We keep getting the same request from small warehouses. They want a driverless pallet stacker that fetches a pallet, drives off with it and puts it away in the rack. We'd build it to order, about 40 a year, usually one per customer, so every site is a bit different. The customer's own fitter has to be able to change a worn drive tyre or a battery in the aisle, with hand tools and a small hoist.

It carries 1,500 kg with the load's centre 600 mm from the fork heel, and lifts it to 5,500 mm. I'd like the full load all the way up, in under 40 seconds. It takes Euro pallets, 1,200 x 800 mm, from the short end. There they have two openings, each 227 mm wide and 100 mm high, with a 145 mm block between them. Pallets on the floor stand side by side with only 100 mm between them. With the forks down it has to pass a 3.2 m doorway. Keep it within 2.2 m long over the forks and 1.15 m wide. Empty mass should stay under 1,700 kg, because some sites bring it in by goods lift.

On long runs it should do at least 1 m/s, and it should last an 8-hour shift. It docks by itself on our 48 V charger, which has two contact shoes 316 mm above the floor, 100 mm either side of the middle. The floors are level indoor concrete, dry, but with joints and dips of up to 5 mm. People on foot share the aisles, so it has to notice them on every side and stop without help.

---

**1. Where the legs go**

The load is 14.7 kN, 600 mm from the heel. A counterbalanced truck needs no legs, but the forks take 1,200 of the 2,200 mm. The remaining body has its centre about 500 mm in front of the heel, so balance alone takes 1,500 × 600 / 500 = 1,800 kg. The limit is 1,700. Legs outside the pallet don't fit either: a leg with its wheels is 124 mm wide and the gap is 100.

So the legs run into the pallet's openings, inside the forks, at 376 mm centres. Each fork is 186 mm wide and clears the pallet's blocks by at least 18 mm. The load's centre lies 102 mm beyond the bogie pivots, which the body balances easily: the truck's own centre lies in front of the heel, so at least 1,450 × 498 stands against 1,500 × 102. The payload alone puts 1,500 × 1,130 / 1,028 = 1,649 kg on four load wheels rated 600 kg each. The truck adds at most 1,450 × 530 / 1,028 = 748, which makes 2,397 of 2,400.

**2. What the narrow track costs**

I estimate that 1,500 kg at full height would tip the truck on a side slope of 5.7%. I want 7%, so the load is derated with height:

| Fork height, mm | Load, kg |
|---|---|
| to 3,500 | 1,500 |
| 4,000 | 1,300 |
| 4,500 | 1,100 |
| 5,000 | 950 |
| 5,500 | 800 |

The safety controller reads oil pressure and fork height. Beyond the chart the pump gets no torque, and the forks can only sink. Castors at x = ±392 steady the cabinet.

**3. 5.5 m of lift under a 3.2 m door**

The forks travel 5,415 mm. A two-stage mast needs a stroke of 2,708, plus 725 of overlap and 295 below its foot: 3,728 mm, too tall. Three stages need 1,805 mm each. Lowered, the highest point is the navigation laser at 2,866 mm.

The uprights are hot-rolled 18MnNb6 mast profiles, because 70 mm rollers press hard on their tracks: an estimated 790 MPa against 900 allowed.

**4. Rams, chains and lifting time**

The forks rise three times as fast as the rams. With estimated stage masses the rams carry (1,710 × 3 + 125 × 2 + 250) × 9.81 = 55 kN. Two 45 mm plungers have 3,181 mm², so the pressure is 17.4 MPa; relief is at 20. The pump's 10.5 l/min moves them at 55 mm/s and the forks at 165.

One central ram would need a 64 mm rod. I prefer two at the sides, since each lifts out sideways with the mast standing. A collar near the roof braces each barrel. Over the whole 4,285 mm, a column of the rod's section would buckle at 23 kN, below its 27.6 kN load. From the collar up it is 2,451 mm, and holds 69 kN.

The first chain pair carries 17.4 kN a chain and the second 8.4 kN. Each chain breaks at 98 kN.

**5. Forks that fit over the legs**

Each fork is a shallow box over its leg: two 20 mm bars under an 8 mm top. The shank bends most: 7.36 kN × 730 mm = 5.4 kN m. On the bars alone, 71 mm deep with a 20 mm lead hole, that is 163 MPa. I want three times the load without yield, which is 490 MPa and rules out S355. The bars are 450 HB wear steel, preheated for welding. Harder steel doesn't make welds last longer, so their fatigue life has to be worked out before release.

**6. One driven wheel on an uneven floor**

With castors and bogies also on the floor, a rigidly mounted drive wheel could hang over a dip. The drive unit therefore slides on two 35 mm posts with ±10 mm of travel. Two 90 N/mm springs, squeezed 32 mm, and the unit's weight press the wheel down with about 6.6 kN, 4.8 to 8.4 over the travel.

- **Traction:** rolling at 2% of 2,950 kg takes 580 N, or 78 N m. The motor gives 4.8 × 34 × 0.92 = 150 N m, and 530°/s is 1.25 m/s.
- **Steering:** scrubbing the 90 mm tyre takes about 0.6 × 8.4 kN × 22 mm = 111 N m. The gearmotor gives 1.7 × 46 × 4 × 0.85 = 265 N m.
- **Braking:** springs give 6 × 34 = 204 N m, about 1.0 m/s² on the empty truck, and rolling drag makes it 1.2. I estimate that its legs lift at 1.55; springs of 8 N m would reach 1.4 + 0.2 = 1.6. Laden, it needs more, so the rams' pressure adds up to 8 N m at the motor: 476 N m, 1.2 m/s². That takes 3.5 kN of grip from a tyre pressed down with 6.6 kN, or 5.7 over a 5 mm dip. There it grips with only 0.6 × 5.7 = 3.4 kN and slips, which is to be tested.

The ring gear stands still and the steering motor rides round it. The leads rise through the bearing's 90 mm bore and twist over 780 mm between the batteries.

The springs would also help to tip the truck. Two oil locks hold the slide at standstill with the forks above 1.8 m, and the wheel gets no torque until they open.

**7. Seeing feet on every side**

Four corner scanners look out 196 mm above the floor, just over the bumper's top at 190. A fifth guards the empty forks. The truck travels with its forks at 350 to 500 mm, so that the rear scanners see under the pallet.

Before release, the laden stop is measured over a dip, while the tyre slips. The scanners' fields are set to cover that distance, which may cost speed.

**8. Tyre and batteries in the aisle**

- **Tyre:** take off bumper and lower panel, undoing the leads behind it, jack under the sills, steer to 90°, unplug the motor's power lead, which rises across the tyre's way, undo six screws and draw the tyre forward over the motor.
- **Battery:** two 75 kg modules slide forward 140 mm to a stop, where the lifting eye is clear. Each has its own leads.

**9. Making forty a year**

- **Frame, stages, carriage:** laser-cut and sawn steel, mostly S355, welded in fixtures and powder-coated. No dies or patterns, so each truck can be altered to suit its site.
- **Faces that must align:** machined after welding. Among them are the post seats and slide sleeves.
- **Covers:** DC01 sheet, folded or rolled; the bumper is S355.
- **Pins, sheaves, gears:** turned from C45 or 42CrMo4, or from S355 where they are welded in; gears hobbed, sheave treads hardened.
- **Bought:** uprights, rams, power pack, wheel drive, bearings, chains, batteries, controllers, sensors.

**10. Assembly**

1. Weld, machine and coat the frames.
2. Fit bogies and castors, then posts, slide, drive unit, locks and springs.
3. Stand the rams in their feet and collars.
4. Slide the stages together lying flat, crane the mast on, and shim it plumb.
5. Fit sheaves and chains, and set their tension.
6. Fit power pack, batteries, control plate, scanners and column.
7. Fit lower panel, bumper and door; bleed and calibrate.

**11. Check against the brief**

| Target | Verdict |
|---|---|
| Lift to 5,500 mm | Met at the heel: 5,505; missed at the tips: with 800 kg they hang an estimated 35 mm lower, at 5,470. The rams need 10 mm more stroke |
| 1,500 kg all the way up | Missed: to 3,500 mm; 800 kg at the top, both before the further cut under 12. Can the buyer keep heavier pallets lower? A wider stance needs wider gaps between pallets |
| Under 40 s | Met by calculation, with the 800 kg that the chart allows: 5,415 / 165 = 33 s |
| 3.2 m doorway | Met: 2,866 mm |
| 2.2 x 1.15 m | Met: 1,970 x 1,020 mm |
| Under 1,700 kg | Estimated 1,450; to be weighed |
| Euro pallet | Met: forks lower to 90 mm, which leaves 10 under the boards, or 5 if the pallet stands in a dip; sagging boards to be tested |
| 1 m/s | Met by calculation cabinet first, 1.25, unless the scanners' fields cost speed, see 7; forks first only 0.3 |
| 8-hour shift | To be tested: 11 kWh allows 1.4 kW on average |
| Charger shoes | Met in height and width: contacts at 316 mm, from 32 to 174 mm either side of the middle. The bumper stands 35 mm ahead of them: do the buyer's shoes reach that far? |
| 5 mm dips | Met for driving: ±10 mm travel; a laden stop slips by calculation, braking grip to be tested and the scanners' fields set to it, see 7 |
| Stops for people | Missed for a foot or hand below the scanners' plane, see 12; otherwise to be tested |
| Tyre and battery on site | Met by layout; to be tried, since the hoist's sling passes within 10 mm of the rams' hoses, which need a guard there |

Still open:

- The laden fork tips sink an estimated 30 to 45 mm. Unless the buyer's racks leave room for that, forks and mast must be stiffer.
- The 80 mm load wheels keep the forks from going much below 90 mm. If sagging boards catch, it takes smaller wheels that carry as much.

**12. Tipping and the bumper**

The model that follows has neither of these changes, and each holds up its release:

- With the locks open and the forks raised, the truck may tip at a side slope of only 4.3%, so it creeps at 0.2 m/s and needs a flat floor. There the springs' thrust and the load must both be cut until it holds 7% and the wheel still grips enough to drive and brake; how far has to be worked out. The load's cut must also cover a pallet 100 mm off centre, which tips the truck at 6.2% even with the locks shut.
- The bumper has no contact switch. It needs one, for a foot or hand below the scanners' plane; how far it must yield has to be worked out.

design.py (build123d, millimetres) builds the pieces and their assembly, and ends with product, the parts list, where each made piece names the folder of its shop programs. Its other words: bodies: what moves as one, the first standing still; joins: how the copies of a body hold; joints: a tree, each at 0 in the pose drawn; holds_by: the pair that keeps a setting, or hand, or load; stops: copies that meet at the end of a range; couples: gears, screws, belts and cables; rolls: how it runs on the floor; springs: their two ends; cables: drawn only; order: each copy with the way it comes from, and how far; show: about six seconds of the product at work; along: threaded on before the wire is fixed; carries: the load of its use; yearly: how many are made in a year; spec: the ratings, loads, sizes and flows of such a product; drives: what moves each axis; tools: tool points with their payload. Part 1 of 6:

FILE: design.py
"""Driverless pallet stacker, 1,500 kg to 5,500 mm. x runs across the vehicle, y along the forks, z up."""
import math

from build123d import *


# ---------------------------------------------------------------- lift
STROKE, RAISED, FORK_LOW = 1805, 1780, 90  # the rams' stroke, how far they stand out, and the lowered forks' top
FORK_Z = FORK_LOW + 3 * RAISED
FORK_TRAVEL = 360  # the forks' top while it travels: the two rear scanners then look under the pallet

# Uprights: hot-rolled and straightened mast profiles of 18MnNb6. Their tracks bear 900 MPa; at rated load the rollers press 790.
# They are longer than the mill's table, so the stockist saws, notches and bores them
ROLLER_D, TRACK_PLAY = 70, 0.6
FLANGE_W, FLANGE_T, WEB_T, TRACK, ROOT_R, NOTCH_L = 60, 15, 10, ROLLER_D + TRACK_PLAY, 3, 90
FLANGE_Y = (TRACK + FLANGE_T) / 2  # from an upright's middle to a flange's
HALF_DEPTH = TRACK / 2 + FLANGE_T
NEST, STAGGER = 50, 30  # each stage stands this much further out, and further toward the forks
MIDDLE_X, MIDDLE_Y, MIDDLE_Z = 232, HALF_DEPTH, 295 + RAISED
TOP_X, TOP_Y, TOP_Z = MIDDLE_X + NEST, MIDDLE_Y + STAGGER, 300 + 2 * RAISED
FIXED_X, FIXED_Y, FIXED_Z = MIDDLE_X - NEST, MIDDLE_Y - STAGGER, 251
STAGE_L, FIXED_L = 2530, 2570
FIXED_IN = FIXED_X - WEB_T / 2
FIXED_BACK = FIXED_Y - HALF_DEPTH
RUNG_H, MIDDLE_RUNGS, TOP_RUNGS = 90, (460, 1232), (440, 1219, 1986)  # heights above each stage's foot
HEAD_RUNG_H, HEAD_RUNG = 130, 2200
RUNG_T, RUNG_BEVEL = 12, 4.5  # flush with the flanges' backs and 3 below the tracks; the welds lie in double bevels, clear of the rollers
BRIDGE_Z, BRIDGE_H, BRIDGE_PITCH = 2737, 126, 108  # the fixed stage's pierced top plate
TIE_H, TIE_SCREWS = 100, [(x, 0) for x in (-140, -70, 70, 140)]
FOOT_SCREWS = [(x, 42) for x in (-100, -45, 45, 100)]
# The mast is set plumb by 0 to 4 shims a side under its foot and behind its tie, whose wide holes let it move 4 each way
MAST_SHIMS, FOOT_SHIM_T, TIE_SHIM_T, TIE_HOLE = 2, 0.5, 2, 20
CROWN_T, CROWN_THREAD_L, BUFFER_T, CHAIN_KEEPER_W = 6, 16, 5, 30

# Mast rollers, 30 x 70 x 25, slip onto stubs; 0 to 3 of shims behind each set the side play
ROLLER_W, ROLLER_END, ROLLER_GAP, SIDE_PLAY = 25, 45, NEST - WEB_T, 0.5
SEAT_D, STUB_D, STUB_SHOULDER, SHIM_T, SHIM_D, ROLLER_RING_W, STUB_L = 30, 35, 13, 2, 42, 17, 36.5
# A stage's stub is spigoted into the web, and welded through in a bevel all round: 42 MPa at the 5.7 kN that the load chart allows
STUB_BORE, STUB_BORE_L, STUB_SPIGOT_L, WELD_BEVEL = 20, 6, 5.5, 6.5
# The carriage's stubs bear 11.6 kN. Each has a flange with a 6 mm fillet weld all round, 30 MPa, and a spigot that is plug-welded from outside
STUB_FLANGE_D, STUB_FLANGE_T, STUB_ROOT, CHEEK_BORE, CHEEK_SPIGOT_L = 54, 8, 3, 25, 11
STUB_GROOVE = STUB_SHOULDER + SHIM_T + ROLLER_RING_W + 0.5
CLIP_30, CLIP_25 = (28.6, 1.5), (23.9, 1.2)  # DIN 471: groove diameter, ring thickness

# Leaf chains LH1244 and their sheaves
CHAIN_PITCH, CHAIN_H, CHAIN_W, CHAIN_R = 19.05, 18, 28, 75
SHEAVE_D, SHEAVE_TREAD_D, SHEAVE_W, SHEAVE_GROOVE_W, SHEAVE_ROOT_R = 156, 131, 36, 31, 1.5
SHEAVE_BORE, SHEAVE_SHOULDER_D, INNER_RING_W, OUTER_RING_W, SPACER_T = 55, 50, 34, 33, 2.5  # bearing SL04 5006 between two DIN 988 rings
SHEAVE_STACK = INNER_RING_W + 2 * SPACER_T
MAIN_X, MAIN_Y = 290, -77  # sheaves under the head
LIFT_X, LIFT_Z = 362, TOP_Z + STAGE_L - 88  # sheaves on the top stage; their chains pass 4 under the crown
ANCHOR_D, ANCHOR_TAIL, ANCHOR_NECK, CLEVIS_H, LONG_LINKS, SHORT_LINKS = 16, 60, 72, 32, 7, 2
STAGE_LUG_Z, LUG_T = TOP_Z + 200, 25
PULLEY_D, PULLEY_W, PULLEY_GROOVE, BUS_D, BOSS_D, STAR_T, TOP_PIN_THREAD_L = 172, 12, 8, 7, 55, 4, 20
BOSS_CHAMFER, BOSS_L = 8, LIFT_X - SHEAVE_STACK / 2 - TOP_X - WEB_T / 2
TOP_PIN_L = BOSS_L + SHEAVE_STACK + PULLEY_W + 0.5
PIN_PLATE, PIN_PLATE_T, PIN_SPIGOT_L = 90, 12, 6  # each top pin stands in the web and in a plate across the flanges
BUS_X = LIFT_X + SHEAVE_STACK / 2 + PULLEY_W / 2 + 0.25

# Head of the middle stage
HEAD_T, HEAD_HALF, HEAD_BACK, HEAD_GAP_X, HEAD_GAP_Y = 50, 490, -150, 416, -50
HEAD_Z = MIDDLE_Z + STAGE_L - HEAD_T
HANGER_T, HANGER_CHEEK_T, HANGER_H, HANGER_GAP, HANGER_FLOOR_T = 12, 20, 173, SHEAVE_STACK + 1, 15
HANGER_TOP = HEAD_Z - HANGER_T
HANGER_LOW = HANGER_TOP - HANGER_H
HANGER_HALF = HANGER_GAP / 2 + HANGER_CHEEK_T
MAIN_Z = HANGER_TOP - 91
HEAD_IN, HEAD_GUSSET_T, HEAD_GUSSET_L, HEAD_GUSSET_H = FIXED_X + FLANGE_W / 2 + 4, 20, 85, 220
HEAD_OUT, HEAD_BEVEL = MIDDLE_X + FLANGE_W / 2, 20  # the tongues are welded in double bevels, and dressed flush before the gussets go on
HANGER_IN, HANGER_RIB_T, HANGER_SCREWS = 217, 6, [(232, -129), (232, -105), (362, -135), (362, -95)]
MAIN_PIN_HEAD_D, MAIN_PIN_HEAD_T, MAIN_PIN_L, MAIN_PIN_SCREWS = 58, 5, 2 * HANGER_HALF, [(22, 0), (-22, 0)]
CHEEK_SCREW = (-52, HANGER_LOW + 38)  # it plugs a spare hole in each hanger's outer cheek
BUS_DROP_Y, REEL_X, REEL_Y, SPLITTER_Y, SPLITTER_Z = -55, -203, -63, -85, HANGER_LOW + 18
BUS_EYES, BUS_GROMMET = [(BUS_X, TOP_Y - CHAIN_R), (BUS_X, BUS_DROP_Y)], (16, BUS_D, HANGER_FLOOR_T)  # they grip the cable where its moving run begins
RISER_Y, PLUG_WAY = (-70, -94), 17  # the two bus cables rise through the head, in holes that pass their M12 plugs

# Rams
RAM_X, RAM_Y, RAM_Z, BARREL_D, ROD_D = 447, 35, 295, 60, 45
GLAND_D, GLAND_Z, GLAND_L, SPIGOT_D, BLEED_Z = 68, 2548, 142, 25, 2570
PORT_Z, PORT_FLAT, PORT_THREAD, PORT_THREAD_L, FITTING_L = 247, 12, 14, 10, 65  # M14 x 1.5 port and its hose fitting
ROD_SHIM_T = 2  # 0 to 3 between each rod's shoulder and the head, picked to suit the plate as rolled
ROD_GROOVE = HEAD_T + 0.2
RAM_LUG_Y, RAM_LUG_Z, RAM_LUG_T = -20, 2172, 17
POST_W, POST_WALL, POST_X, POST_Y, POST_TOP, POST_SCREWS = 30, 3, 445, 87, 2126, (20, 102)
POST_CLIPS, POST_CLIP = (980, 1530, 2085), (14, 36, 9)

# ---------------------------------------------------------------- carriage: heights from the forks' top
BACK_Y, BACK_T, BACK_TOP = 150, 15, 845
CHEEK_X, CHEEK_T, CARRIAGE_ROLLERS = TOP_X + WEB_T / 2 + ROLLER_GAP, 15, (250, 740)
FORK_X, FORK_W, FORK_T, FORK_DEEP, HEEL_Y, FORK_L = 188, 186, 8, 60, 330, 1200  # welded from plate
FORK_BAR_T, HEEL_T, HEEL_H, FORK_TAPER, FORK_TIP_W, FORK_WAIST, FORK_TIP_DEEP, FORK_TAIL = 20, 10, 265, 150, 70, 42, 36, 90
TIP_Y, RAMP_L, RAMP_ANGLE = HEEL_Y + FORK_L, 30, 10  # a ground ramp leads each tip under a pallet's boards
CONDUIT_D, CONDUIT_WALL, CONDUIT_Y = 6, 1, (240, 1300)  # a tube in each blade's corner carries the tip sensor's lead
CONDUIT_X, CONDUIT_Z = FORK_X - FORK_W / 2 + FORK_BAR_T + CONDUIT_D / 2, -FORK_T - CONDUIT_D / 2
TIP_SENSOR_Y, TIP_SCREWS, PALLET_SENSOR, SHANK_SCREW = TIP_Y - 52, [(-14, 0), (14, 0)], (285, 170), (277, 122)
GUARD_Y, GUARD_T, GUARD_LOW, CHEEK_LOW, CHEEK_TOP, CHEEK_EAR = 240, 4, 305, 205, 730, CARRIAGE_ROLLERS[1] + 40
BOX_X, BOX_T, BOX_REAR, BOX_LOW, BOX_TOP, BOX_SCREWS = 397, 3, 36, 340, 710, [(162, 250), (222, 235), (262, 258)]
GUARD_TOP, CARRIAGE_LUG_Z, BUS_HOLE, LEAD_HOLE = CHEEK_TOP - 10, 415, (200, 375), (200, 70)
WINDOW_LOW, WINDOW_TOP, WINDOW_PAD_X = 470, 630, -176
APRON_T, APRON_SCREWS = 3, [(x, z) for x in (-104, 104) for z in (60, 262)]
FORK_SCANNER_Z, CARRIAGE_IO_Z, REFERENCE_Z, REFERENCE_SCREWS = -68, 165, 745, [(-16, -55), (-16, 55)]
SCANNER_STANDOFF = 45  # room for the fork scanner's plug and lead, which lie in its blind sector
SLACK_Y, SLACK_Z, SLACK_T, SLACK_SCREWS = 205, 582, 30, [(-10, 0), (10, 0)]  # EN 50047 switches, whose rollers the taut chains hold back
WIRE, WIRE_LUG_Z, WIRE_LUG_T = (155, 140), 380, 8  # the height encoder's wire runs from the base plate to the carriage
WIRE_DRUM, WIRE_DRUM_AT, WIRE_SCREWS = (110, 66, 120), (110, 107), [(-66, 10), (66, 10)]

# ---------------------------------------------------------------- chassis
BASE_Z, BASE_T, DECK_Z, DECK_T, ROOF_Z, ROOF_T = 220, 15, 376, 15, 2131, 6
BASE_TOP, DECK_TOP, ROOF_TOP = BASE_Z + BASE_T, DECK_Z + DECK_T, ROOF_Z + ROOF_T
FOOT_Z = BASE_TOP + MAST_SHIMS * FOOT_SHIM_T
HALF_W, SIDE_T, SIDE_FRONT, SIDE_LOW_FRONT, SIDE_BACK, BASE_BACK = 400, 8, -270, -241, -62, 140
INSIDE = HALF_W - SIDE_T
WALL_T, MAST_BEAM_T = 3, 20
WALL_Y = SIDE_BACK - WALL_T
CROSS_Y, CROSS_T, SILL_X, SILL_T, SILL_FRONT, DECK_WEB_T = 5, 20, 232, 20, -350, 10
CHEEK_IN_X, ANCHOR_TOP, ANCHOR_T = 205, 2260, 20  # the chain anchors' bridges on the roof
RAM_FOOT_T, RAM_FOOT_IN, RAM_FOOT_FRONT, RAM_FOOT_BACK, GUSSET_TOE = 25, 320, -15, 110, 58
FOOT_BLOCK_W, FOOT_BLOCKS = 30, (RAM_Y - 33, RAM_Y + 33)  # the hose's ferrule lies between them
ANTISTATIC = (90, 36)  # the chain that earths the chassis hangs from the cross plate
WAY_X, WAY_Y = (331, 377), (-250, -120)  # the cable way up each side of the cabinet
FRONT_EYE, REAR_EYE = (330, -220), (374, -85)  # the scanners' leads pass the base plate
SIDE_HOLES = {10: [(-98, 279), (-85, 2176)], 5: [(-76, 282), (-76, 368), (-76, 425), (-55, 2050)]}  # by diameter

# Legs and bogies
LEG_W, LEG_BAR_T, LEG_LOW, LEG_TOP, LEG_COVER_T, LEG_END, NOSE_L, NOSE_T = 124, 20, 20, 80, 10, 1040, 85, 25
LEG_IN, LEG_KNEE, LEG_KNEE_R = LEG_W - 2 * LEG_BAR_T, 115, 35
BOGIE_Y, BOGIE_Z, BOGIE_HALF, BOGIE_BAY, LINK_HALF, LINK_H, LINK_T = 828, 44, 66, 100, 112, 40, 10
LOAD_D, LOAD_HUB, AXLE_D, AXLE_L, PIVOT_D, PIVOT_HEAD_D, PIVOT_HEAD_T = 80, 62, 20, LEG_IN - 1, 25, 32, 3
PIVOT_GRIP, PIVOT_L = LEG_W + 0.8, LEG_W + 5

# Castors stand on each side of the drive wheel, as far out as the bumper lets them swing
CASTOR_X, CASTOR_Y, CASTOR_D, CASTOR_H, CASTOR_TRAIL, CASTOR_PLATE, CASTOR_PLATE_T = 392, -200, 100, 135, 35, (100, 85), 8
CASTOR_SHIM_T, CASTOR_SHIMS = 1, 2  # they level the chassis
CASTOR_PAD_Z, CASTOR_PAD_T = CASTOR_H + CASTOR_SHIMS * CASTOR_SHIM_T, 25  # the pads lie under the scanners' plane
CASTOR_LEG, CASTOR_LEG_X, CASTOR_LEG_Y = (45, 60), 372, -190  # their legs stand in the scanners' blind sectors
CASTOR_SCREWS = [(x, y) for x in (-40, 40) for y in (-30, 30)]

# Drive unit
DRIVE_Y, WHEEL_D, WHEEL_W, DRUM_D, WELL_R = -200, 270, 90, 150, 200
# To change the tyre: take off bumper and lower panel, jack under the sills, steer to 90 degrees, and draw it forward over the motor
TYRE_BORE, TYRE_WAY, HUB_FLANGE_D, HUB_FLANGE_T, TYRE_SINK = 180, 112, 220, 12, 10
# The unit hangs under a slide on two posts. Two springs of 90 N/mm and its own weight press the wheel down with 6.6 kN, 4.8 to 8.4 over the travel
TRAVEL, SLIDE_T, GUIDE_X, GUIDE_D, GUIDE_FOOT_D, GUIDE_FOOT_T = 10, 20, 275, 35, 49, 12
POST_SEAT_D, GUIDE_Z = 50, BASE_TOP - 1  # both posts' seats are spot-faced in one plane once the lower frame is welded
SLIDE_Z = DECK_TOP + TRAVEL  # the deck is its lower stop
SLIDE_TOP = SLIDE_Z + SLIDE_T
SLEEVE_D, SLEEVE_SHOULDER_D, SLEEVE_Z, SLEEVE_L, BUSH_D, BUSH_L = 50, 55, 325, 145, 39, 30  # both sleeves are bored in one set-up once the slide is welded
GUIDE_TOP, GUIDE_THREAD_L = SLEEVE_Z + SLEEVE_L + TRAVEL, (30, 40)  # the spring caps on the posts are its upper stop
SPRING_WIRE, SPRING_D, SPRING_COILS, SPRING_FREE, SPRING_L = 11, 76, 6, 152, 120
CAP_T, CAP_SINK, CAP_SINK_D = 10, 18, 26
CAP_H = SLIDE_TOP + SPRING_L + CAP_T - GUIDE_TOP
# Two oil locks hold the slide only while the truck stands with its forks high, so that the springs don't help to tip it.
# They open before the wheel turns, and their latching valves stay as they are when the current fails.
# Their rods extend by themselves and only stand on the deck, so that the posts alone guide the slide
LOCK_X, LOCK_FLANGE_T, LOCK_H, LOCK_ROD_D, LOCK_SCREWS = 185, 12, 72, 22, [(0, -38), (0, 38)]
MODULE, RING_TEETH, PINION_TEETH, BACKLASH, FACE_W = 2, 120, 30, 0.2, 20
GEAR_R = MODULE * (RING_TEETH + PINION_TEETH) / 2
RING_BORE, RING_HUB_D, RING_SPIGOT_D, RING_SPIGOT_H, RING_RECESS = 160, 222, 170, 5, 3
RING_Z = DECK_Z - TRAVEL - 3 - FACE_W  # the teeth stay under the deck; the hub rises through it
RING_T = SLIDE_Z - RING_Z
SLEW_D, SLEW_BORE, SLEW_W, SLEW_SINK, SLEW_PITCH_D = 210, 90, 25, 8.6, 147.5  # crossed roller ring RU148X
SLEW_Z = RING_Z + RING_RECESS - SLEW_W
PILOT_D, PILOT_T, PILOT_SPIGOT_H, PILOT_BORE, TURNTABLE_T = 134, 6, 4, 76, 10
TURNTABLE_Z = SLEW_Z - PILOT_T - TURNTABLE_T
MOTOR_ANGLE, ENCODER_ANGLE, LIMIT_ANGLE = 51, 129, 105  # the switches trip at about 94 degrees each way
PINION_HUB_D, PINION_HUB_H, MOTOR_SHAFT_D, KEY_W, KEY_TOP, KEYWAY_TOP = 44, 15, 19, 6, 12, 12.3
ENCODER_D, ENCODER_PILOT_D, ENCODER_PILOT_L, ENCODER_SHAFT_D, ENCODER_REACH = 58, 36, 10, 10, 30  # the standard 58 mm clamping flange
# The encoder's steel pinion is keyed, and lies wholly on the shaft. It passes 11 under the limit switches, which sense 6
ENCODER_FACE_W, ENCODER_HUB_D, ENCODER_HUB_H, ENCODER_KEY_W, ENCODER_KEY_TOP, ENCODER_KEYWAY_TOP = 12, 24, 7, 3, 6.2, 6.4
ENCODER_Z = RING_Z + ENCODER_FACE_W - ENCODER_REACH  # its flange stands in a cup above the turntable
CUP_D, CUP_BORE, CUP_T, CUP_FLANGE_D, CUP_SPIGOT_L, CUP_H = 64, 59, 6, 84, 4, ENCODER_Z - TURNTABLE_Z - TURNTABLE_T

# Scanners and bumper
SCANNER_W, SCANNER_H, HOOD_D, HOOD_H, SCANNERS = 100, 55, 86, 35, [(330, -300), (425, 15)]
SCANNER_FEET, SCANNER_BACK = [(0, -30), (0, 30)], [(-40, 35), (40, 35)]
# Each scanner stands on a sole that three jack screws push up and three screws pull down, 1.2 degrees each way.
# Its plane begins 196 above the floor, and is set to fall 10 mm a metre away from the truck
SCANNER_Z, SOLE_T, SOLE_GAP, SHELF_T = 127, 8, 2, 8
SILL_Z = SCANNER_Z - SOLE_T - SOLE_GAP
JACK_SCREWS, PULL_SCREWS = ([(-u, -u), (-u, u), (u, u)] for u in (39, 27))
BUMPER_FRONT, BUMPER_R, BUMPER_BOW, BUMPER_CORNER_R, BUMPER_FACET, BUMPER_HALF, BUMPER_END = -440, 1700, 11.5, 150, 72, 510, 96
BUMPER_Z, BUMPER_H, BUMPER_T, BUMPER_SCREW_Z, BUMPER_POST = 38, 148, 4, 149, (25, 50)
RIM_EDGE = [(110, -406), (200, -340), (400, -340), (400, -30), (465, -30), (465, BUMPER_END)]  # the bumper's top runs in under the cabinet, round wheel and scanners
BUMPER_EAR, BUMPER_EAR_H, BUMPER_EAR_T = (474, 69), 50, 12  # the bumper's ends are screwed to arms of the cross plate, apart from the scanners' shelves

# ---------------------------------------------------------------- covers
SKIN_T, FRONT_Y, BOW_R, BOW, FACET, CORNER_R, TANGENT = 2, -405, 1800, 10.5, 47, 22, 4
DOOR_Z, DOOR_TOP, DOOR_EDGE, DOOR_RIBS, RIB_W = DECK_TOP + 3, ROOF_Z - 3, SIDE_FRONT - 2, (400, 1140, 2120), 22
POCKET_HALF, POCKET_LOW, POCKET_TOP, POCKET_Y, BUTTON_X, BUTTON_Z = 155, 1658, 1808, -360, 51, 1747
SCREEN_Z, SCREEN_W, SCREEN_H, SCREEN_SCREWS = 1555, 192, 145, [(x, z) for x in (-87, 87) for z in (-55, 55)]
RECESS_Y, RECESS_LOW = -392, 1445  # below its sill the pocket runs on as a shallow flat round the screen
LATCH_X, LATCH_Z, LATCH_L, TONGUE_L, TONGUE_T, KEEPER_H = 303, (466, 2055), 46, 50, 4, 90
HINGE_X, HINGE_Y, HINGE_Z, HINGE_SCREWS = -HALF_W - 6, SIDE_FRONT - 1, (650, 1900), [(22, -22), (22, 22)]
DOOR_SWING, STRAP_X, STRAP_Y, STRAP_LOW = 110, -100, -288, 900  # a wire rope comes taut just before the hinges' stops
DOOR_BUFFER_T = 3  # foam, squeezed by a third: it keeps the latches tight
GLIDE, DOOR_GLIDE_X = (64, 15, 2.5), 290  # the shut door's free edge rests over a glide on the deck
PANEL_HOLE, PANEL_THREAD = 22.3, 22  # IEC 60947 control devices, M22 x 1.5
PANEL_Y, PANEL_FLAT, PANEL_Z, PANEL_TOP, BROW_T, BROW_HALF = -379, 327, BASE_TOP + 1, DECK_Z - 1, 20, 280
PANEL_SIDE_SCREWS, PANEL_FRONT_SCREW, TAB_T = [(-195, 275), (-195, 346)], (290, 340), 8
CONTACT_Z, HOLDER_T, CONTACT_T, TERMINAL_X, CONTACT_SCREW_X, HOLDER_SCREW_X, CHARGE_EYE_Y = 316, 20, 6, 159, 50, 182, -362
STOP_Y, STOP_Z, STOP_PLATE_T, STOP_BOX, STOP_BOX_H, STOP_BOX_SEAM = -165, 1647, 3, 68, 53, 34
STOP_SCREWS, STOP_BOX_SCREWS = [(-48, -48), (-48, 48), (88, -98), (88, 98)], [(-24, -24), (24, 24)]
COLUMN_HALF, COLUMN_FRONT, COLUMN_BACK, COLUMN_SEAM, COLUMN_H, COLUMN_R, COLUMN_T = 80, -355, -205, -250, 578, 8, 3
COLUMN_Y, COLUMN_TOP = (COLUMN_FRONT + COLUMN_BACK) / 2, ROOF_TOP + COLUMN_H
COLUMN_SCREWS, COLUMN_FOOT_T = [(COLUMN_Y - 50, 15), (COLUMN_Y + 50, 15)], 8
CAP_SCREWS, CAP_FRAME_T = [(x, y) for x in (-66, 66) for y in (-61, 61)], 8
SPOT_Z, SOUNDER_Z, BEACON_Z, RESET_Z, RADIO_Z, LASER_EYE_X, LASER_EYE_Z = 2618, 2449, 2623, 2226, 2370, 30, 2660
SPOT_SCREWS, LASER_SCREWS, PEDESTAL_H = [(0, -60), (0, 60)], [(x, y) for x in (-28, 28) for y in (-28, 28)], 25
LASER_PLUG, LASER_PLUG_L = (17, 55, 22), 40
AERIAL, REEL_R, REEL_SCREWS, ROOF_EYE = (160, -190), 78, [(-82, -18), (82, -18)], (-60, -125)
BLANK_GROMMET = (14, 0, COLUMN_T)  # closes the holes through which a driver reaches the floor spot's screws
ROOF_GROMMET, COLUMN_GROMMET, PLATE_GROMMET, SHANK_GROMMET = (18, 10, ROOF_T), (16, 8, COLUMN_T), (24, 16, BASE_T), (20, 14, FORK_BAR_T)  # hole, bore, wall

# ---------------------------------------------------------------- inside the cabinet
# Two battery modules slide on plastic skids into folded trays; the drive unit's leads twist in the shaft between them
BATTERY, BATTERY_X, BATTERY_FRONT, SKID_H, BATTERY_FOOT_T, BATTERY_SCREW_Y = (274, 220, 490), 185, -305, 10, 6, -335
PILLAR_D, PILLAR_X, PILLAR_Y, PILLAR_TOP = 25, (-60, 60), (BATTERY_SCREW_Y, -84), 560
CRADLE_T, CRADLE_R, CRADLE_HALF, CRADLE_LIP, CRADLE_Y = 5, 13, 149, 65, (-350, -70)
BATTERY_Z, PULL_OUT, PULL_STOP_Z = PILLAR_TOP + CRADLE_T, 140, 46  # a screw in the tray's lip stops the module with its lifting eye clear of the pump tray
RUNNER_TOP, HOLD_DOWN_Y, HOLD_DOWN_Z = 22, -255, 26  # its runners pass under two more, so that it cannot tip
BATTERY_PLUG_Y, BATTERY_PLUG_Z, BATTERY_SOCKETS = -30, 450, {-30: 11, 0: 6, 30: 11}  # minus, bus and plus: place and lead
# Under the pump tray three combs grip the leads: one over each side's cable way, one over the middle shaft
COMB_X, COMB_Y, MIDDLE_COMB, COMB_T, COMB_SCREWS = 342, -200, (4, -96), 12, [(-27, -35), (-27, 35)]
COMB_SLOTS = [(-38, 5), (-29, 4), (-20, 6), (-7, 12), (6, 6), (17, 8), (28, 6), (37, 4)]  # place, diameter
TRAY_Z, TRAY_T, TRAY_FRONT = 1110, 6, -300
PACK_Y, PACK_AXIS, PACK_SCREWS, GAUGE_PORT, GAUGE_L = -195, 110, [(5, -30), (5, 30)], (5, -65, 135), 50
BRAKE_PORT, BRAKE_HOSE_D = (5, 0), 5  # under the pump block: the rams' pressure sets the brake's torque
PACK_BOLTS = [(y, PACK_AXIS + z) for y in (-56, 56) for z in (-62, 62)]
FAN, FAN_FRAME_T, FAN_SCREWS = (-200, 1290), 6, [(x, z) for x in (-52.5, 52.5) for z in (-52.5, 52.5)]
BATTEN_T, GEAR_PLATE_T, GEAR_PLATE_Z, GEAR_PLATE_SCREW_X = 10, 8, (1400, 2005), 355
GEAR_Y = WALL_Y - BATTEN_T - GEAR_PLATE_T  # the face that the control gear stands on
EAR, EAR_T, SOCKET_H, SOCKET_PITCH = 14, 4, 6, 22
UNITS = {  # width, height, depth, then x and z on the plate
    "Traction controller": (120, 130, 55, -270, 1500), "Steering controller": (100, 110, 45, -145, 1500), "Pump controller": (165, 140, 70, 5, 1500),
    "Precharge module": (52, 90, 45, 128, 1500), "Main contactor": (74, 90, 75, 205, 1500), "Charge contactor": (52, 80, 65, 295, 1500),
    "Network switch": (52, 110, 80, -305, 1700), "Buffer module": (56, 110, 85, -100, 1700), "Converter": (120, 90, 45, 5, 1700),
    "Branch fuses": (96, 90, 40, 125, 1700), "Main fuse": (52, 90, 40, 210, 1700), "Isolator": (74, 70, 80, 290, 1700),
    "Computer": (200, 120, 60, -235, 1900), "Safety controller": (210, 110, 85, -10, 1900), "Output module": (120, 100, 70, 180, 1900), "Service socket": (52, 80, 40, 295, 1900),
    "Lean sensor": (34, 50, 30, 348, 1900)}
TIE_RAILS, TIE_RAIL, TIE_RAIL_X, TIE_RAIL_STANDOFF = (1400, 1600, 1800, 2000), (670, 30, 5), 325, 100  # the harness is tied to rails between the rows
RADIO, CARRIAGE_IO, CARRIAGE_IO_Y = (140, 200, 58), (90, 120, 45), BACK_Y + BACK_T + 22  # the carriage module lies on its side
BOARD, BOARD_AT, BOARD_T, STANDOFF_L = (120, 70), (-205, 1700), 1.6, 16
BOARD_INLET, BOARD_OUTLETS = (48, 0), [(x, 24) for x in (-36, -12, 12, 36)]
BOARD_HOLES = [(x, y) for x in (-55, 55) for y in (-30, 30)]

CLEAR = {3: 3.4, 4: 4.5, 5: 5.5, 6: 6.6, 8: 9, 10: 11, 12: 13.5, 16: 17.5}  # ISO 273 clearance holes
PITCH = {3: 0.5, 4: 0.7, 5: 0.8, 6: 1, 8: 1.25, 10: 1.5, 12: 1.75, 14: 1.5, 16: 2, 22: 1.5}
TAP_DRILL = {3: 2.5, 4: 3.3, 5: 4.2, 6: 5, 8: 6.8, 10: 8.5, 12: 10.2, 16: 14}
THICK_WASHERS = {8: (8.4, 23, 4), 12: (13, 35, 5)}  # DIN 6340: bore, diameter, thickness
CUT, STAND = Mode.SUBTRACT, (Align.CENTER, Align.CENTER, Align.MIN)


# ================================================================ sketch and feature helpers
def sin(degrees):
    return math.sin(math.radians(degrees))


def cos(degrees):
    return math.cos(math.radians(degrees))


def polar(radius, degrees):
    return radius * cos(degrees), radius * sin(degrees)


def circle_of(diameter, count, start=0.0):
    return [polar(diameter / 2, start + 360 * k / count) for k in range(count)]


def moved(points, u, v):
    return [(p[0] + u, p[1] + v, *p[2:]) for p in points]


def mirrored(points):
    """The points, then their mirror images in the opposite order: a whole outline or pattern from its right half."""
    return [*points, *((-p[0], *p[1:]) for p in reversed(points) if p[0])]


INNER_SCREWS, OUTER_SCREWS, SLIDE_SCREWS, TYRE_SCREWS = circle_of(112, 12, 15), circle_of(187, 12, 15), circle_of(200, 6, 30), circle_of(200, 6)
MOTOR_SCREWS, ENCODER_SCREWS = circle_of(68, 4, MOTOR_ANGLE + 45), circle_of(48, 3, ENCODER_ANGLE)
CUP_SCREWS = [polar(37.5, ENCODER_ANGLE + 180 + turn) for turn in (-80, 0, 80)]
LIMIT_SWITCHES = [polar(GEAR_R, MOTOR_ANGLE + way * LIMIT_ANGLE) for way in (1, -1)]
GUIDES, LOCKS = mirrored([(GUIDE_X, 0)]), mirrored([(LOCK_X, 0)])


def outline(*corners, mode=Mode.ADD):
    """A polygon in the current sketch; a third number rounds that corner."""
    face = Face(Wire.make_polygon([c[:2] for c in corners]))
    for u, v, radius in (c for c in corners if len(c) == 3):
        face = face.fillet_2d(radius, [face.vertices().sort_by_distance((u, v, 0))[0]])
    add(face, mode=mode)


def pad(u0, u1, v0, v1, radius=0, mode=Mode.ADD):
    """A rectangle between two pairs of edges in the current sketch."""
    outline(*((u, v, radius) if radius else (u, v) for u, v in ((u0, v0), (u1, v0), (u1, v1), (u0, v1))), mode=mode)


def box_section(width, height, wall):
    """EN 10219 hollow section in the current sketch."""
    pad(-width / 2, width / 2, -height / 2, height / 2, 2 * wall)
    pad(wall - width / 2, width / 2 - wall, wall - height / 2, height / 2 - wall, wall, CUT)


def holes(diameter, centres):
    with Locations(*centres):
        Circle(diameter / 2, mode=CUT)


def block(x0, x1, y0, y1, z0, z1, mode=Mode.ADD):
    add(Solid.make_box(x1 - x0, y1 - y0, z1 - z0, Plane((x0, y0, z0))), mode=mode)


def rod(diameter, start, way, length, mode=Mode.ADD):
    add(Solid.make_cylinder(diameter / 2, length, Plane(origin=start, z_dir=way)), mode=mode)


def blind_thread(diameter, start, way, depth):
    """A tapped hole, with the tap drill's hole three pitches deeper."""
    rod(diameter, start, way, depth, CUT)
    rod(TAP_DRILL[diameter], start, way, depth + 3 * PITCH[diameter], CUT)


def walk(start, heading, steps, aside=0.0):
    """Edges of a path of straights (a length) and arcs (radius, degrees to the left), shifted to its left by aside."""
    at, edges = Vector(*start) + Vector(*polar(aside, heading + 90)), []
    for step in steps:
        if isinstance(step, tuple):
            radius, angle = math.copysign(step[0], step[1]) - aside, step[1]
            centre = at + Vector(*polar(radius, heading + 90))
            edges.append(Edge.make_three_point_arc(at, *(centre + Vector(*polar(radius, heading - 90 + angle * k)) for k in (0.5, 1))))
            heading += angle
        else:
            edges.append(Edge.make_line(at, at + Vector(*polar(step, heading))))
        at = edges[-1] @ 1
    return edges


def strip(start, heading, steps, thickness):
    """The section of a bent sheet whose right-hand face follows the path, in the current sketch."""
    right, left = walk(start, heading, steps), walk(start, heading, steps, thickness)
    add(Face(Wire([*right, *left, Edge.make_line(right[0] @ 0, left[0] @ 0), Edge.make_line(right[-1] @ 1, left[-1] @ 1)])))


def wrap(front, steps):
    """A symmetric cover's whole path, from the half that starts at its middle and ends along +y: start, heading and steps."""
    end, first = walk((0, front), 0, steps)[-1] @ 1, steps[0]
    middle = (first[0], 2 * first[1]) if isinstance(first, tuple) else 2 * first
    return (-end.X, end.Y), -90, [*steps[:0:-1], middle, *steps[1:]]


def faceted(front, before, heading, corner, half, back):
    """Completes a half path with a facet, a corner and a side that stands at x = half and ends at y = back."""
    facet = (half - (walk((0, front), 0, before)[-1] @ 1).X - corner * (1 - sin(heading))) / cos(heading)
    steps = [*before, facet, (corner, 90 - heading)]
    return [*steps, back - (walk((0, front), 0, steps)[-1] @ 1).Y]


DOOR_PATH = faceted(FRONT_Y, [(BOW_R, BOW), TANGENT, (CORNER_R, FACET - BOW)], FACET, CORNER_R, HALF_W, DOOR_EDGE)
BUMPER_PATH = faceted(BUMPER_FRONT, [(BUMPER_R, BUMPER_BOW), 10, (BUMPER_CORNER_R, BUMPER_FACET - BUMPER_BOW)], BUMPER_FACET, 10, BUMPER_HALF, BUMPER_END)
PANEL_PATH = faceted(PANEL_Y, [PANEL_FLAT, (CORNER_R, FACET)], FACET, CORNER_R, HALF_W, SIDE_LOW_FRONT - 1)
COLUMN_SECTION, COLUMN_BACK_SECTION = (wrap(front, [COLUMN_HALF - COLUMN_R, (COLUMN_R, 90), depth - COLUMN_R])  # two channels, welded and ground
                                       for front, depth in ((COLUMN_FRONT, COLUMN_SEAM - COLUMN_FRONT), (0, COLUMN_BACK - COLUMN_SEAM)))


def on_bow(x, z, depth=0.0, front=FRONT_Y, radius=BOW_R):
    """A place on a bowed cover, depth behind its outer face: z points out of it, y up."""
    out = Vector(x / radius, -math.sqrt(1 - (x / radius) ** 2), 0)
    return Plane(origin=Vector(0, front + radius, z) + out * (radius - depth), x_dir=(-out.Y, out.X, 0), z_dir=out)


def on_facet(z):
    facet = walk((0, FRONT_Y), 0, DOOR_PATH)[3]
    return Plane(origin=facet @ 0.5 + Vector(0, 0, z), x_dir=facet % 0, z_dir=(sin(FACET), -cos(FACET), 0))


def on_bumper(x, depth=0.0):
    return on_bow(x, BUMPER_SCREW_Z, depth, BUMPER_FRONT, BUMPER_R)


def aim(origin, out, across=None):
    """A place whose z points along out."""
    return Plane(origin=origin, x_dir=across, z_dir=out).location


def both(place, flip="x"):
    """A place on the right and its twin on the left, for a piece that is symmetric across its own axis flip."""
    right = place if isinstance(place, Plane) else Plane(place)
    origin, across, out = (Vector(-v.X, v.Y, v.Z) for v in (right.origin, right.x_dir, right.z_dir))
    return [right.location, aim(origin, -out if flip == "z" else out, -across if flip == "x" else across)]


def cabinet_plan():
    """Deck and roof: they follow the door, and lie between the side plates behind it."""
    front = walk(*wrap(FRONT_Y, DOOR_PATH))
    add(Face(Wire([*front, Edge.make_line(front[-1] @ 1, front[0] @ 0)])))
    pad(-INSIDE, INSIDE, DOOR_EDGE - 1, SIDE_BACK)


def involute_teeth(count):
    """A spur gear of MODULE and 20 degrees in the current sketch, with a tooth on +x."""
    pitch = MODULE * count / 2
    base, root, tip = pitch * cos(20), pitch - 1.25 * MODULE, pitch + MODULE

    def involute(r):
        return math.tan(math.acos(min(base / r, 1))) - math.acos(min(base / r, 1))

    def half(r):
        return math.degrees((math.pi * MODULE / 2 - BACKLASH) / (2 * pitch) + involute(pitch) - involute(r))

    edges = []
    for a in (360 * k / count for k in range(count)):
        rise, fall = ([polar(r, a + way * half(r)) for r in (root, pitch, tip)] for way in (-1, 1))
        edges += [Edge.make_three_point_arc(*rise), Edge.make_line(rise[2], fall[2]), Edge.make_three_point_arc(*fall[::-1]),
                  Edge.make_line(fall[0], polar(root, a + 360 / count - half(root)))]
    add(Face(Wire(edges)))


def clip_groove(diameter, clip, z):
    """Profile points of a DIN 471 groove that begins at z."""
    return [(diameter / 2, z), (clip[0] / 2, z), (clip[0] / 2, z + clip[1] + 0.1), (diameter / 2, z + clip[1] + 0.1)]


def ears(size):
    """Where the two screws of a cased unit stand."""
    return [(0, way * (size[1] + EAR + 2) / 2) for way in (-1, 1)]


def flat_bar(width, depth, length):
    with BuildPart() as bar:
        Box(width, depth, length, align=STAND)
    return bar.part


# ================================================================ chassis (each plate lies about its middle plane)
def make_base_plate():
    with BuildPart() as plate:
        with BuildSketch():
            outline(*mirrored([(290, FRONT_Y), (290, PANEL_Y + 6), (330, PANEL_Y + 6), (INSIDE, -305), (HALF_W, SIDE_LOW_FRONT), (HALF_W, BASE_BACK, 10)]))
            with Locations((0, FRONT_Y + 3 + BOW_R)):
                Circle(BOW_R, mode=Mode.INTERSECT)
            holes(2 * WELL_R, [(0, DRIVE_Y)])  # the drive unit swings in this well, and its tyre comes out at the front
            pad(-TYRE_WAY, TYRE_WAY, FRONT_Y, DRIVE_Y, mode=CUT)
            holes(CLEAR[16], moved(GUIDES, 0, DRIVE_Y))
            holes(6, moved(WIRE_SCREWS, *WIRE_DRUM_AT))
            holes(12, FOOT_SCREWS)
            holes(PLATE_GROMMET[0], mirrored([FRONT_EYE, REAR_EYE]))
        extrude(amount=BASE_T / 2, both=True)
        for x, y in moved(GUIDES, 0, DRIVE_Y):
            rod(POST_SEAT_D, (x, y, BASE_T / 2), (0, 0, -1), BASE_TOP - GUIDE_Z, CUT)
    return plate.part


def make_cross_plate():
    """Its arms carry the bumper's ends; the rear scanners' shelves hang above them."""
    end, low, high = BUMPER_EAR[0] + 26, BUMPER_EAR[1] - BUMPER_EAR_H / 2, BUMPER_EAR[1] + BUMPER_EAR_H / 2
    with BuildPart() as plate:
        with BuildSketch(Plane.XZ):
            outline(*mirrored([(265, LEG_LOW), (300, low, 20), (end, low, 10), (end, high, 10), (310, high, 10), (310, SILL_Z, 10), (370, SILL_Z), (370, BASE_Z)]))
            holes(TIE_HOLE, mirrored([BUMPER_EAR]))
            holes(8, [ANTISTATIC])
        extrude(amount=CROSS_T / 2, both=True)
    return plate.part


def make_leg_tie():
    with BuildPart() as plate:
        with BuildSketch(Plane.XZ):
            pad(-FORK_X + LEG_W / 2, FORK_X - LEG_W / 2, 60, BASE_Z)
        extrude(amount=CROSS_T / 2, both=True)
    return plate.part


def make_sill():
    with BuildPart() as sill:
        with BuildSketch(Plane.YZ):  # its nose is low, so that the scanners look over it
            outline((SILL_FRONT, SILL_Z), (-60, SILL_Z, 30), (CROSS_Y, 50), (CROSS_Y, BASE_Z), (-265, BASE_Z), (-285, 185, 10), (SILL_FRONT, 185))
        extrude(amount=SILL_T / 2, both=True)
    return sill.part


BUMPER_POST_NOSE = Plane(Pos(-SILL_X, -SILL_FRONT, -BUMPER_SCREW_Z) * on_bumper(SILL_X, BUMPER_T + 0.05).location)


def make_bumper_post():
    with BuildPart() as post:
        with Locations((0, -50, 0)):
            Box(BUMPER_POST[0], 100, BUMPER_POST[1])
        split(bisect_by=BUMPER_POST_NOSE, keep=Keep.BOTTOM)
        blind_thread(8, BUMPER_POST_NOSE.origin, -BUMPER_POST_NOSE.z_dir, 20)
    return post.part


def make_scanner_shelf():
    with BuildPart() as shelf:
        with BuildSketch():
            half = SCANNER_W / 2
            outline((-100, -half), (half, -half, 5), (half, half, 5), (-100, half))
            holes(12, SCANNER_FEET)  # room for the heads under the sole
            holes(6, JACK_SCREWS)
            holes(CLEAR[6], PULL_SCREWS)
        extrude(amount=SHELF_T / 2, both=True)
    return shelf.part


def make_scanner_sole():
    with BuildPart() as sole:
        with BuildSketch():
            RectangleRounded(SCANNER_W, SCANNER_W, 5)
            holes(CLEAR[5], SCANNER_FEET)
            holes(6, PULL_SCREWS)
        extrude(amount=SOLE_T / 2, both=True)
    return sole.part


def make_leg_bar():
    with BuildPart() as bar:
        with BuildSketch(Plane.YZ):
            outline((CROSS_Y + CROSS_T, LEG_LOW), (BOGIE_Y + BOGIE_BAY, LEG_LOW), (LEG_END, LEG_TOP - NOSE_T - 8), (LEG_END, LEG_TOP),
                    (LEG_KNEE, LEG_TOP, LEG_KNEE_R), (LEG_KNEE, BASE_Z), (CROSS_Y + CROSS_T, BASE_Z))
            holes(PIVOT_D, [(BOGIE_Y, BOGIE_Z)])
        extrude(amount=LEG_BAR_T / 2, both=True)
        rod(8, (0, BOGIE_Y, BOGIE_Z), (0, 0, 1), LEG_TOP, CUT)  # a set screw keeps the pivot from turning
    return bar.part


def leg_plate(start, end):
    with BuildPart() as plate:
        with BuildSketch():
            pad(-LEG_IN / 2, LEG_IN / 2, start, end)
        extrude(amount=LEG_COVER_T / 2, both=True)
    return plate.part


def make_leg_cover():
    return leg_plate(CROSS_Y + CROSS_T, BOGIE_Y - BOGIE_BAY)


def make_leg_sole():
    return leg_plate(CROSS_Y + CROSS_T, BOGIE_Y - LINK_HALF - 15)


def make_leg_cap():
    return leg_plate(BOGIE_Y + BOGIE_BAY, LEG_END)

def make_leg_nose():
    with BuildPart() as nose:
        with BuildSketch():
            outline(*mirrored([(LEG_W / 2, 0), (28, NOSE_L, 20)]))
        extrude(amount=NOSE_T / 2, both=True)
    return nose.part


def make_bogie_link():
    with BuildPart() as link:
        with BuildSketch(Plane.YZ):  # its upper corners stop on the leg's covers
            outline(*mirrored([(LINK_HALF, -LINK_H / 2, 15), (LINK_HALF, LINK_H / 2)]))
            holes(PIVOT_D, [(0, 0)])
            holes(AXLE_D, mirrored([(BOGIE_HALF, LOAD_D / 2 - BOGIE_Z)]))
        extrude(amount=LINK_T / 2, both=True)
    return link.part


AXLE_FIT, PIVOT_FIT, SEAT_FIT, SHEAVE_FIT = AXLE_D - 0.04, PIVOT_D - 0.06, SEAT_D - 0.04, SHEAVE_BORE - 0.04


def make_wheel_axle():
    with BuildPart() as axle:
        Cylinder(AXLE_FIT / 2, AXLE_L, align=STAND)
        chamfer(axle.edges().filter_by(GeomType.CIRCLE), 1)
    return axle.part


def headed_pin(diameter, length, head_d, head_t, groove=()):
    """The head bears on z = 0; the shank runs along +z."""
    with BuildPart() as pin:
        with BuildSketch(Plane.XZ):
            outline((0, -head_t), (head_d / 2 - 0.5, -head_t), (head_d / 2, 0.5 - head_t), (head_d / 2, 0), (diameter / 2, 0),
                    *groove, (diameter / 2, length - 1), (diameter / 2 - 1, length), (0, length))
        revolve(axis=Axis.Z)
    return pin.part


def make_bogie_pivot():
    return headed_pin(PIVOT_FIT, PIVOT_L, PIVOT_HEAD_D, PIVOT_HEAD_T, clip_groove(PIVOT_FIT, CLIP_25, PIVOT_GRIP))


def make_castor_leg():
    return flat_bar(*CASTOR_LEG, BASE_Z - CASTOR_PAD_Z - CASTOR_PAD_T)


def make_castor_pad():
    with BuildPart() as castor_pad:
        with BuildSketch():
            RectangleRounded(*CASTOR_PLATE, 6)
            holes(8, CASTOR_SCREWS)
        extrude(amount=CASTOR_PAD_T)
    return castor_pad.part


def make_castor_shim():
    with BuildPart() as shim:
        with BuildSketch():
            RectangleRounded(*CASTOR_PLATE, 4)
            for x, y in CASTOR_SCREWS[1::2]:  # it slides out once the screws are slack
                pad(x - CLEAR[8] / 2, x + CLEAR[8] / 2, -CASTOR_PLATE[1], y + CLEAR[8] / 2, 3, CUT)
        extrude(amount=CASTOR_SHIM_T)
    return shim.part


def make_deck_web():
    with BuildPart() as web:
        with BuildSketch(Plane.YZ):
            pad(PANEL_Y + 20, SIDE_BACK, BASE_TOP, DECK_Z)
            holes(70, [(y, (BASE_TOP + DECK_Z) / 2) for y in (-280, -140)])
        extrude(amount=DECK_WEB_T / 2, both=True)
    return web.part


def cable_ways():
    for way in (1, -1):
        pad(*sorted(way * x for x in WAY_X), *WAY_Y, 15, CUT)


def make_deck():
    with BuildPart() as deck:
        with BuildSketch():
            cabinet_plan()
            with Locations((0, DRIVE_Y)):  # it covers the steering gears
                Circle(WELL_R + SKIN_T + 1)
            holes(RING_HUB_D + 8, [(0, DRIVE_Y)])
            holes(SLEEVE_SHOULDER_D + 15, moved(GUIDES, 0, DRIVE_Y))  # room for the sleeves' welds
            holes(18, moved(LIMIT_SWITCHES, 0, DRIVE_Y))
            holes(PLATE_GROMMET[0], mirrored([(TERMINAL_X, CHARGE_EYE_Y)]))
            cable_ways()
        extrude(amount=DECK_T / 2, both=True)
    return deck.part


FOLD_R = 20
FOLD = math.degrees(math.acos((WALL_Y + FOLD_R - DRIVE_Y) / (WELL_R + FOLD_R)))  # where the wings leave the well's rim
WING = SILL_X - DECK_WEB_T / 2 - (WELL_R + FOLD_R) * sin(FOLD)
GEAR_GUARD_SECTION = (DECK_WEB_T / 2 - SILL_X, WALL_Y), 0, [WING, (FOLD_R, FOLD), (WELL_R, -2 * FOLD), (FOLD_R, FOLD), WING]


def make_gear_guard():
    with BuildPart() as guard:
        with BuildSketch():
            strip(*GEAR_GUARD_SECTION, SKIN_T)
        extrude(amount=DECK_Z - BASE_TOP)
    return guard.part


def make_side_plate():
    with BuildPart() as side:
        with BuildSketch(Plane.YZ):
            outline((SIDE_LOW_FRONT, BASE_TOP), (RAM_FOOT_FRONT, BASE_TOP), (RAM_FOOT_FRONT, RAM_Z), (GUSSET_TOE, RAM_Z),  # its gusset stands on the ram's foot
                    (GUSSET_TOE, RAM_Z + 8), (-50, 470, 15), (SIDE_BACK, 474),
                    (SIDE_BACK, 1968), (-48, 1973), (26, 2097), (26, 2193, 6), (-105, 2193, 20), (-145, ANCHOR_TOP, 10), (-214, ANCHOR_TOP, 6),
                    (-262, ROOF_TOP), (SIDE_FRONT, ROOF_TOP), (SIDE_FRONT, DECK_Z), (SIDE_LOW_FRONT, DECK_Z))
            holes(CLEAR[6], PANEL_SIDE_SCREWS)
            holes(8, [(RAM_LUG_Y, RAM_LUG_Z)])
            holes(6, moved(STOP_SCREWS, STOP_Y, STOP_Z))
            holes(20, [(STOP_Y, STOP_Z)])
            for diameter, centres in SIDE_HOLES.items():
                holes(diameter, centres)
            holes(11, moved(STOP_BOX_SCREWS, STOP_Y, STOP_Z))  # room for the heads behind the stop plate
        extrude(amount=SIDE_T / 2, both=True)
    return side.part


def make_hinge_side_plate():
    with BuildPart() as side:
        add(make_side_plate())
        with BuildSketch(Plane.YZ):
            with Locations(*(p for z in HINGE_Z for p in moved(HINGE_SCREWS, HINGE_Y, z))):
                Circle(6 / 2)
        extrude(amount=SIDE_T, both=True, mode=CUT)
    return side.part


def make_back_wall():
    with BuildPart() as wall:
        with BuildSketch(Plane.XZ):
            pad(-INSIDE, INSIDE, DECK_TOP, ROOF_Z - TIE_H)
            with Locations(FAN, (0, 520)):  # the fan's outlet, and the inlet below the battery
                with GridLocations(0, 12, 1, 8):
                    SlotOverall(86, 7, mode=CUT)
        extrude(amount=WALL_T / 2, both=True)
    return wall.part


def make_fan_frame():
    with BuildPart() as frame:
        with BuildSketch():
            RectangleRounded(126, 126, 6)
            holes(116, [(0, 0)])
            holes(4, FAN_SCREWS)
        extrude(amount=FAN_FRAME_T)
    return frame.part


def make_mast_beam():
    with BuildPart() as beam:
        with BuildSketch(Plane.XZ):
            Rectangle(2 * INSIDE, TIE_H)
            holes(12, TIE_SCREWS)
        extrude(amount=MAST_BEAM_T / 2, both=True)
    return beam.part


def make_roof_beam():
    return flat_bar(70, 10, 2 * INSIDE)


def make_roof():
    with BuildPart() as roof:
        with BuildSketch():
            cabinet_plan()
            pad(-INSIDE, INSIDE, WALL_Y, 0, mode=CUT)
            holes(80, [(0, COLUMN_Y)])
            holes(PANEL_HOLE, [AERIAL])
            holes(ROOF_GROMMET[0], [ROOF_EYE])
            holes(6, moved(REEL_SCREWS, REEL_X + REEL_R, REEL_Y))
        extrude(amount=ROOF_T / 2, both=True)
    return roof.part


def make_anchor_cheek():
    with BuildPart() as cheek:
        with BuildSketch(Plane.YZ):
            outline((-225, ROOF_TOP), (-115, ROOF_TOP), (-125, ANCHOR_TOP - ANCHOR_T), (-210, ANCHOR_TOP - ANCHOR_T))
        extrude(amount=5, both=True)
    return cheek.part


def make_anchor_bridge():
    with BuildPart() as bridge:
        with BuildSketch():
            outline((CHEEK_IN_X - 8, -210), (INSIDE, -210), (INSIDE, -145), (INSIDE - 30, -122), (CHEEK_IN_X - 8, -122))
            holes(CLEAR[16], [(MAIN_X, MAIN_Y - CHAIN_R)])
        extrude(amount=ANCHOR_T / 2, both=True)
    return bridge.part


def make_ram_foot():
    with BuildPart() as foot:
        with BuildSketch():
            outline((RAM_FOOT_IN, RAM_FOOT_FRONT), (480, RAM_FOOT_FRONT, 25), (480, RAM_Y + 30, 20), (466, RAM_FOOT_BACK, 6), (RAM_FOOT_IN, RAM_FOOT_BACK))
            holes(30.5, [(RAM_X, RAM_Y)])
            holes(15, [(POST_X, POST_Y)])  # drains the post
        extrude(amount=RAM_FOOT_T / 2, both=True)
    return foot.part


def make_foot_block():
    return flat_bar(RAM_Z - RAM_FOOT_T - BASE_TOP, FOOT_BLOCK_W, HALF_W - RAM_FOOT_IN)


def make_guard_post():
    with BuildPart() as post:
        with BuildSketch():
            box_section(POST_W, POST_W, POST_WALL)
        extrude(amount=POST_TOP - RAM_Z)
        for z in (*POST_SCREWS, *(clip - RAM_Z for clip in POST_CLIPS)):
            rod(3, (POST_W / 2, 0, z), (-1, 0, 0), POST_WALL, CUT)
    return post.part


def make_post_cover():
    with BuildPart() as cover:
        with BuildSketch(Plane.YZ):
            pad(-POST_W / 2 - 3, POST_W / 2 + 3, 4, POST_SCREWS[1] + 14, 5)
            holes(CLEAR[3], [(0, z) for z in POST_SCREWS])
        extrude(amount=1.5, both=True)
    return cover.part


def make_ram_collar():
    """Open outward: a ram lifts off its seat and comes out sideways, with the mast in place."""
    jaw, post_x, post_y = BARREL_D / 2 + 0.5, POST_X + POST_W / 2, POST_Y + POST_W / 2
    with BuildPart() as collar:
        with BuildSketch():
            outline((HALF_W, -12), (post_x, -12, 10), (post_x, RAM_Y - jaw, 3), (RAM_X, RAM_Y - jaw), (RAM_X, RAM_Y + jaw), (post_x, RAM_Y + jaw, 3), (post_x, post_y),
                    (HALF_W + 4, post_y, 15), (HALF_W + 4, 30), (HALF_W, 24))
            holes(2 * jaw, [(RAM_X, RAM_Y)])
        extrude(amount=3, both=True)
    return collar.part


def make_battery_pillar():
    with BuildPart() as pillar:
        Cylinder(PILLAR_D / 2, PILLAR_TOP - DECK_TOP, align=STAND)
        blind_thread(8, (0, 0, PILLAR_TOP - DECK_TOP), (0, 0, -1), 18)
    return pillar.part


CRADLE_SECTION = wrap(0, [CRADLE_HALF - CRADLE_R, (CRADLE_R, 90), CRADLE_LIP - CRADLE_R])
PILLARS = [(x, y) for y in PILLAR_Y for x in PILLAR_X]


def make_battery_tray():
    """Its lips guide the module, and carry the screws that stop it and hold it down."""
    with BuildPart() as tray:
        with BuildSketch(Plane.XZ.offset(-CRADLE_Y[0])):
            strip(*CRADLE_SECTION, CRADLE_T)
        extrude(amount=CRADLE_Y[1] - CRADLE_Y[0], dir=(0, 1, 0))
        for x, y in PILLARS:
            rod(CLEAR[8], (x, y, 0), (0, 0, 1), CRADLE_T, CUT)
        for y, z in ((BATTERY_SCREW_Y, PULL_STOP_Z), (HOLD_DOWN_Y, HOLD_DOWN_Z)):
            rod(6, (-CRADLE_HALF, y, CRADLE_T + z), (1, 0, 0), 2 * CRADLE_HALF, CUT)
    return tray.part


def make_cable_comb():
    with BuildPart() as comb:
        with BuildSketch():
            pad(COMB_SCREWS[0][0] - 10, 9, -47, 47, 3)
            holes(5, COMB_SCREWS)
            for y, d in COMB_SLOTS:  # each lead is pressed in past a neck
                holes(d, [(0, y)])
                pad(0, 10, y - 0.4 * d, y + 0.4 * d, mode=CUT)
        extrude(amount=COMB_T / 2, both=True)
    return comb.part


TRAY_COMB_SCREWS = [*mirrored(moved(COMB_SCREWS, COMB_X, COMB_Y)), *moved([(-v, u) for u, v in COMB_SCREWS], *MIDDLE_COMB)]


def make_pump_tray():
    with BuildPart() as tray:
        with BuildSketch():
            pad(-INSIDE, INSIDE, SIDE_FRONT, WALL_Y)
            pad(-300, 300, TRAY_FRONT, WALL_Y - 1)
            holes(CLEAR[10], moved(PACK_SCREWS, 0, PACK_Y))
            holes(32, moved([BRAKE_PORT], 0, PACK_Y))
            holes(CLEAR[5], TRAY_COMB_SCREWS)
            pad(MIDDLE_COMB[0] - 46, MIDDLE_COMB[0] + 46, MIDDLE_COMB[1] - 14, MIDDLE_COMB[1] + 18, 10, CUT)
            holes(6, [(STRAP_X, STRAP_Y)])
            cable_ways()
            holes(50, mirrored([(120, -110), (240, -110)]))  # cooling air rises through these
        extrude(amount=TRAY_T / 2, both=True)
    return tray.part


def make_batten():
    with BuildPart() as batten:
        Box(2 * GEAR_PLATE_SCREW_X + 30, BATTEN_T, 25)
        for x in (-GEAR_PLATE_SCREW_X, GEAR_PLATE_SCREW_X):
            rod(6, (x, -BATTEN_T / 2, 0), (0, 1, 0), BATTEN_T, CUT)
    return batten.part


def make_gear_plate():
    """It also spreads the controllers' heat."""
    with BuildPart() as plate:
        with BuildSketch(Plane.XZ):
            pad(-GEAR_PLATE_SCREW_X - 15, GEAR_PLATE_SCREW_X + 15, GEAR_PLATE_Z[0] - 15, GEAR_PLATE_Z[1] + 15, 8)
            holes(CLEAR[6], mirrored([(GEAR_PLATE_SCREW_X, z) for z in GEAR_PLATE_Z]))
            holes(5, [p for unit in UNITS.values() for p in moved(ears(unit), *unit[3:])])
            holes(4.2, moved(BOARD_HOLES, *BOARD_AT))
            holes(6, mirrored([(TIE_RAIL_X, z) for z in TIE_RAILS]))
        extrude(amount=GEAR_PLATE_T / 2, both=True)
    return plate.part


def make_tie_rail():
    with BuildPart() as rail:
        with BuildSketch():
            RectangleRounded(*TIE_RAIL[:2], 5)
            holes(CLEAR[6], mirrored([(TIE_RAIL_X, 0)]))
            with GridLocations(50, 0, 13, 1):  # a cable tie goes through each slot
                SlotOverall(16, 7, mode=CUT)
        extrude(amount=TIE_RAIL[2])
    return rail.part


def make_fuse_board():
    with BuildPart() as board:
        with BuildSketch():
            Rectangle(*BOARD)
            holes(3.2, BOARD_HOLES)
        extrude(amount=BOARD_T)
    return board.part


# ================================================================ the drive unit's suspension
GUIDE_FIT, BUSH_FIT = GUIDE_D - 0.08, BUSH_D - 0.04


def make_guide_post():
    length, r = GUIDE_TOP - GUIDE_Z, GUIDE_FIT / 2
    with BuildPart() as post:
        with BuildSketch(Plane.XZ):
            outline((0, 0), (GUIDE_FOOT_D / 2, 0), (GUIDE_FOOT_D / 2, GUIDE_FOOT_T), (r, GUIDE_FOOT_T), (r, length - 1), (r - 1, length), (0, length))
        revolve(axis=Axis.Z)
        blind_thread(16, (0, 0, 0), (0, 0, 1), GUIDE_THREAD_L[0])
        blind_thread(16, (0, 0, length), (0, 0, -1), GUIDE_THREAD_L[1])
    return post.part


def make_guide_sleeve():
    """Its shoulder is welded under the slide plate; a bush is pressed flush into each end."""
    bore, shoulder = BUSH_FIT / 2, SLIDE_Z - SLEEVE_Z
    with BuildPart() as guide:
        with BuildSketch(Plane.XZ):
            outline((bore, 0.5), (bore + 0.5, 0), (SLEEVE_SHOULDER_D / 2, 0), (SLEEVE_SHOULDER_D / 2, shoulder), (SLEEVE_D / 2, shoulder),
                    (SLEEVE_D / 2, SLEEVE_L - 0.5), (SLEEVE_D / 2 - 0.5, SLEEVE_L), (bore + 0.5, SLEEVE_L), (bore, SLEEVE_L - 0.5))
        revolve(axis=Axis.Z)
    return guide.part
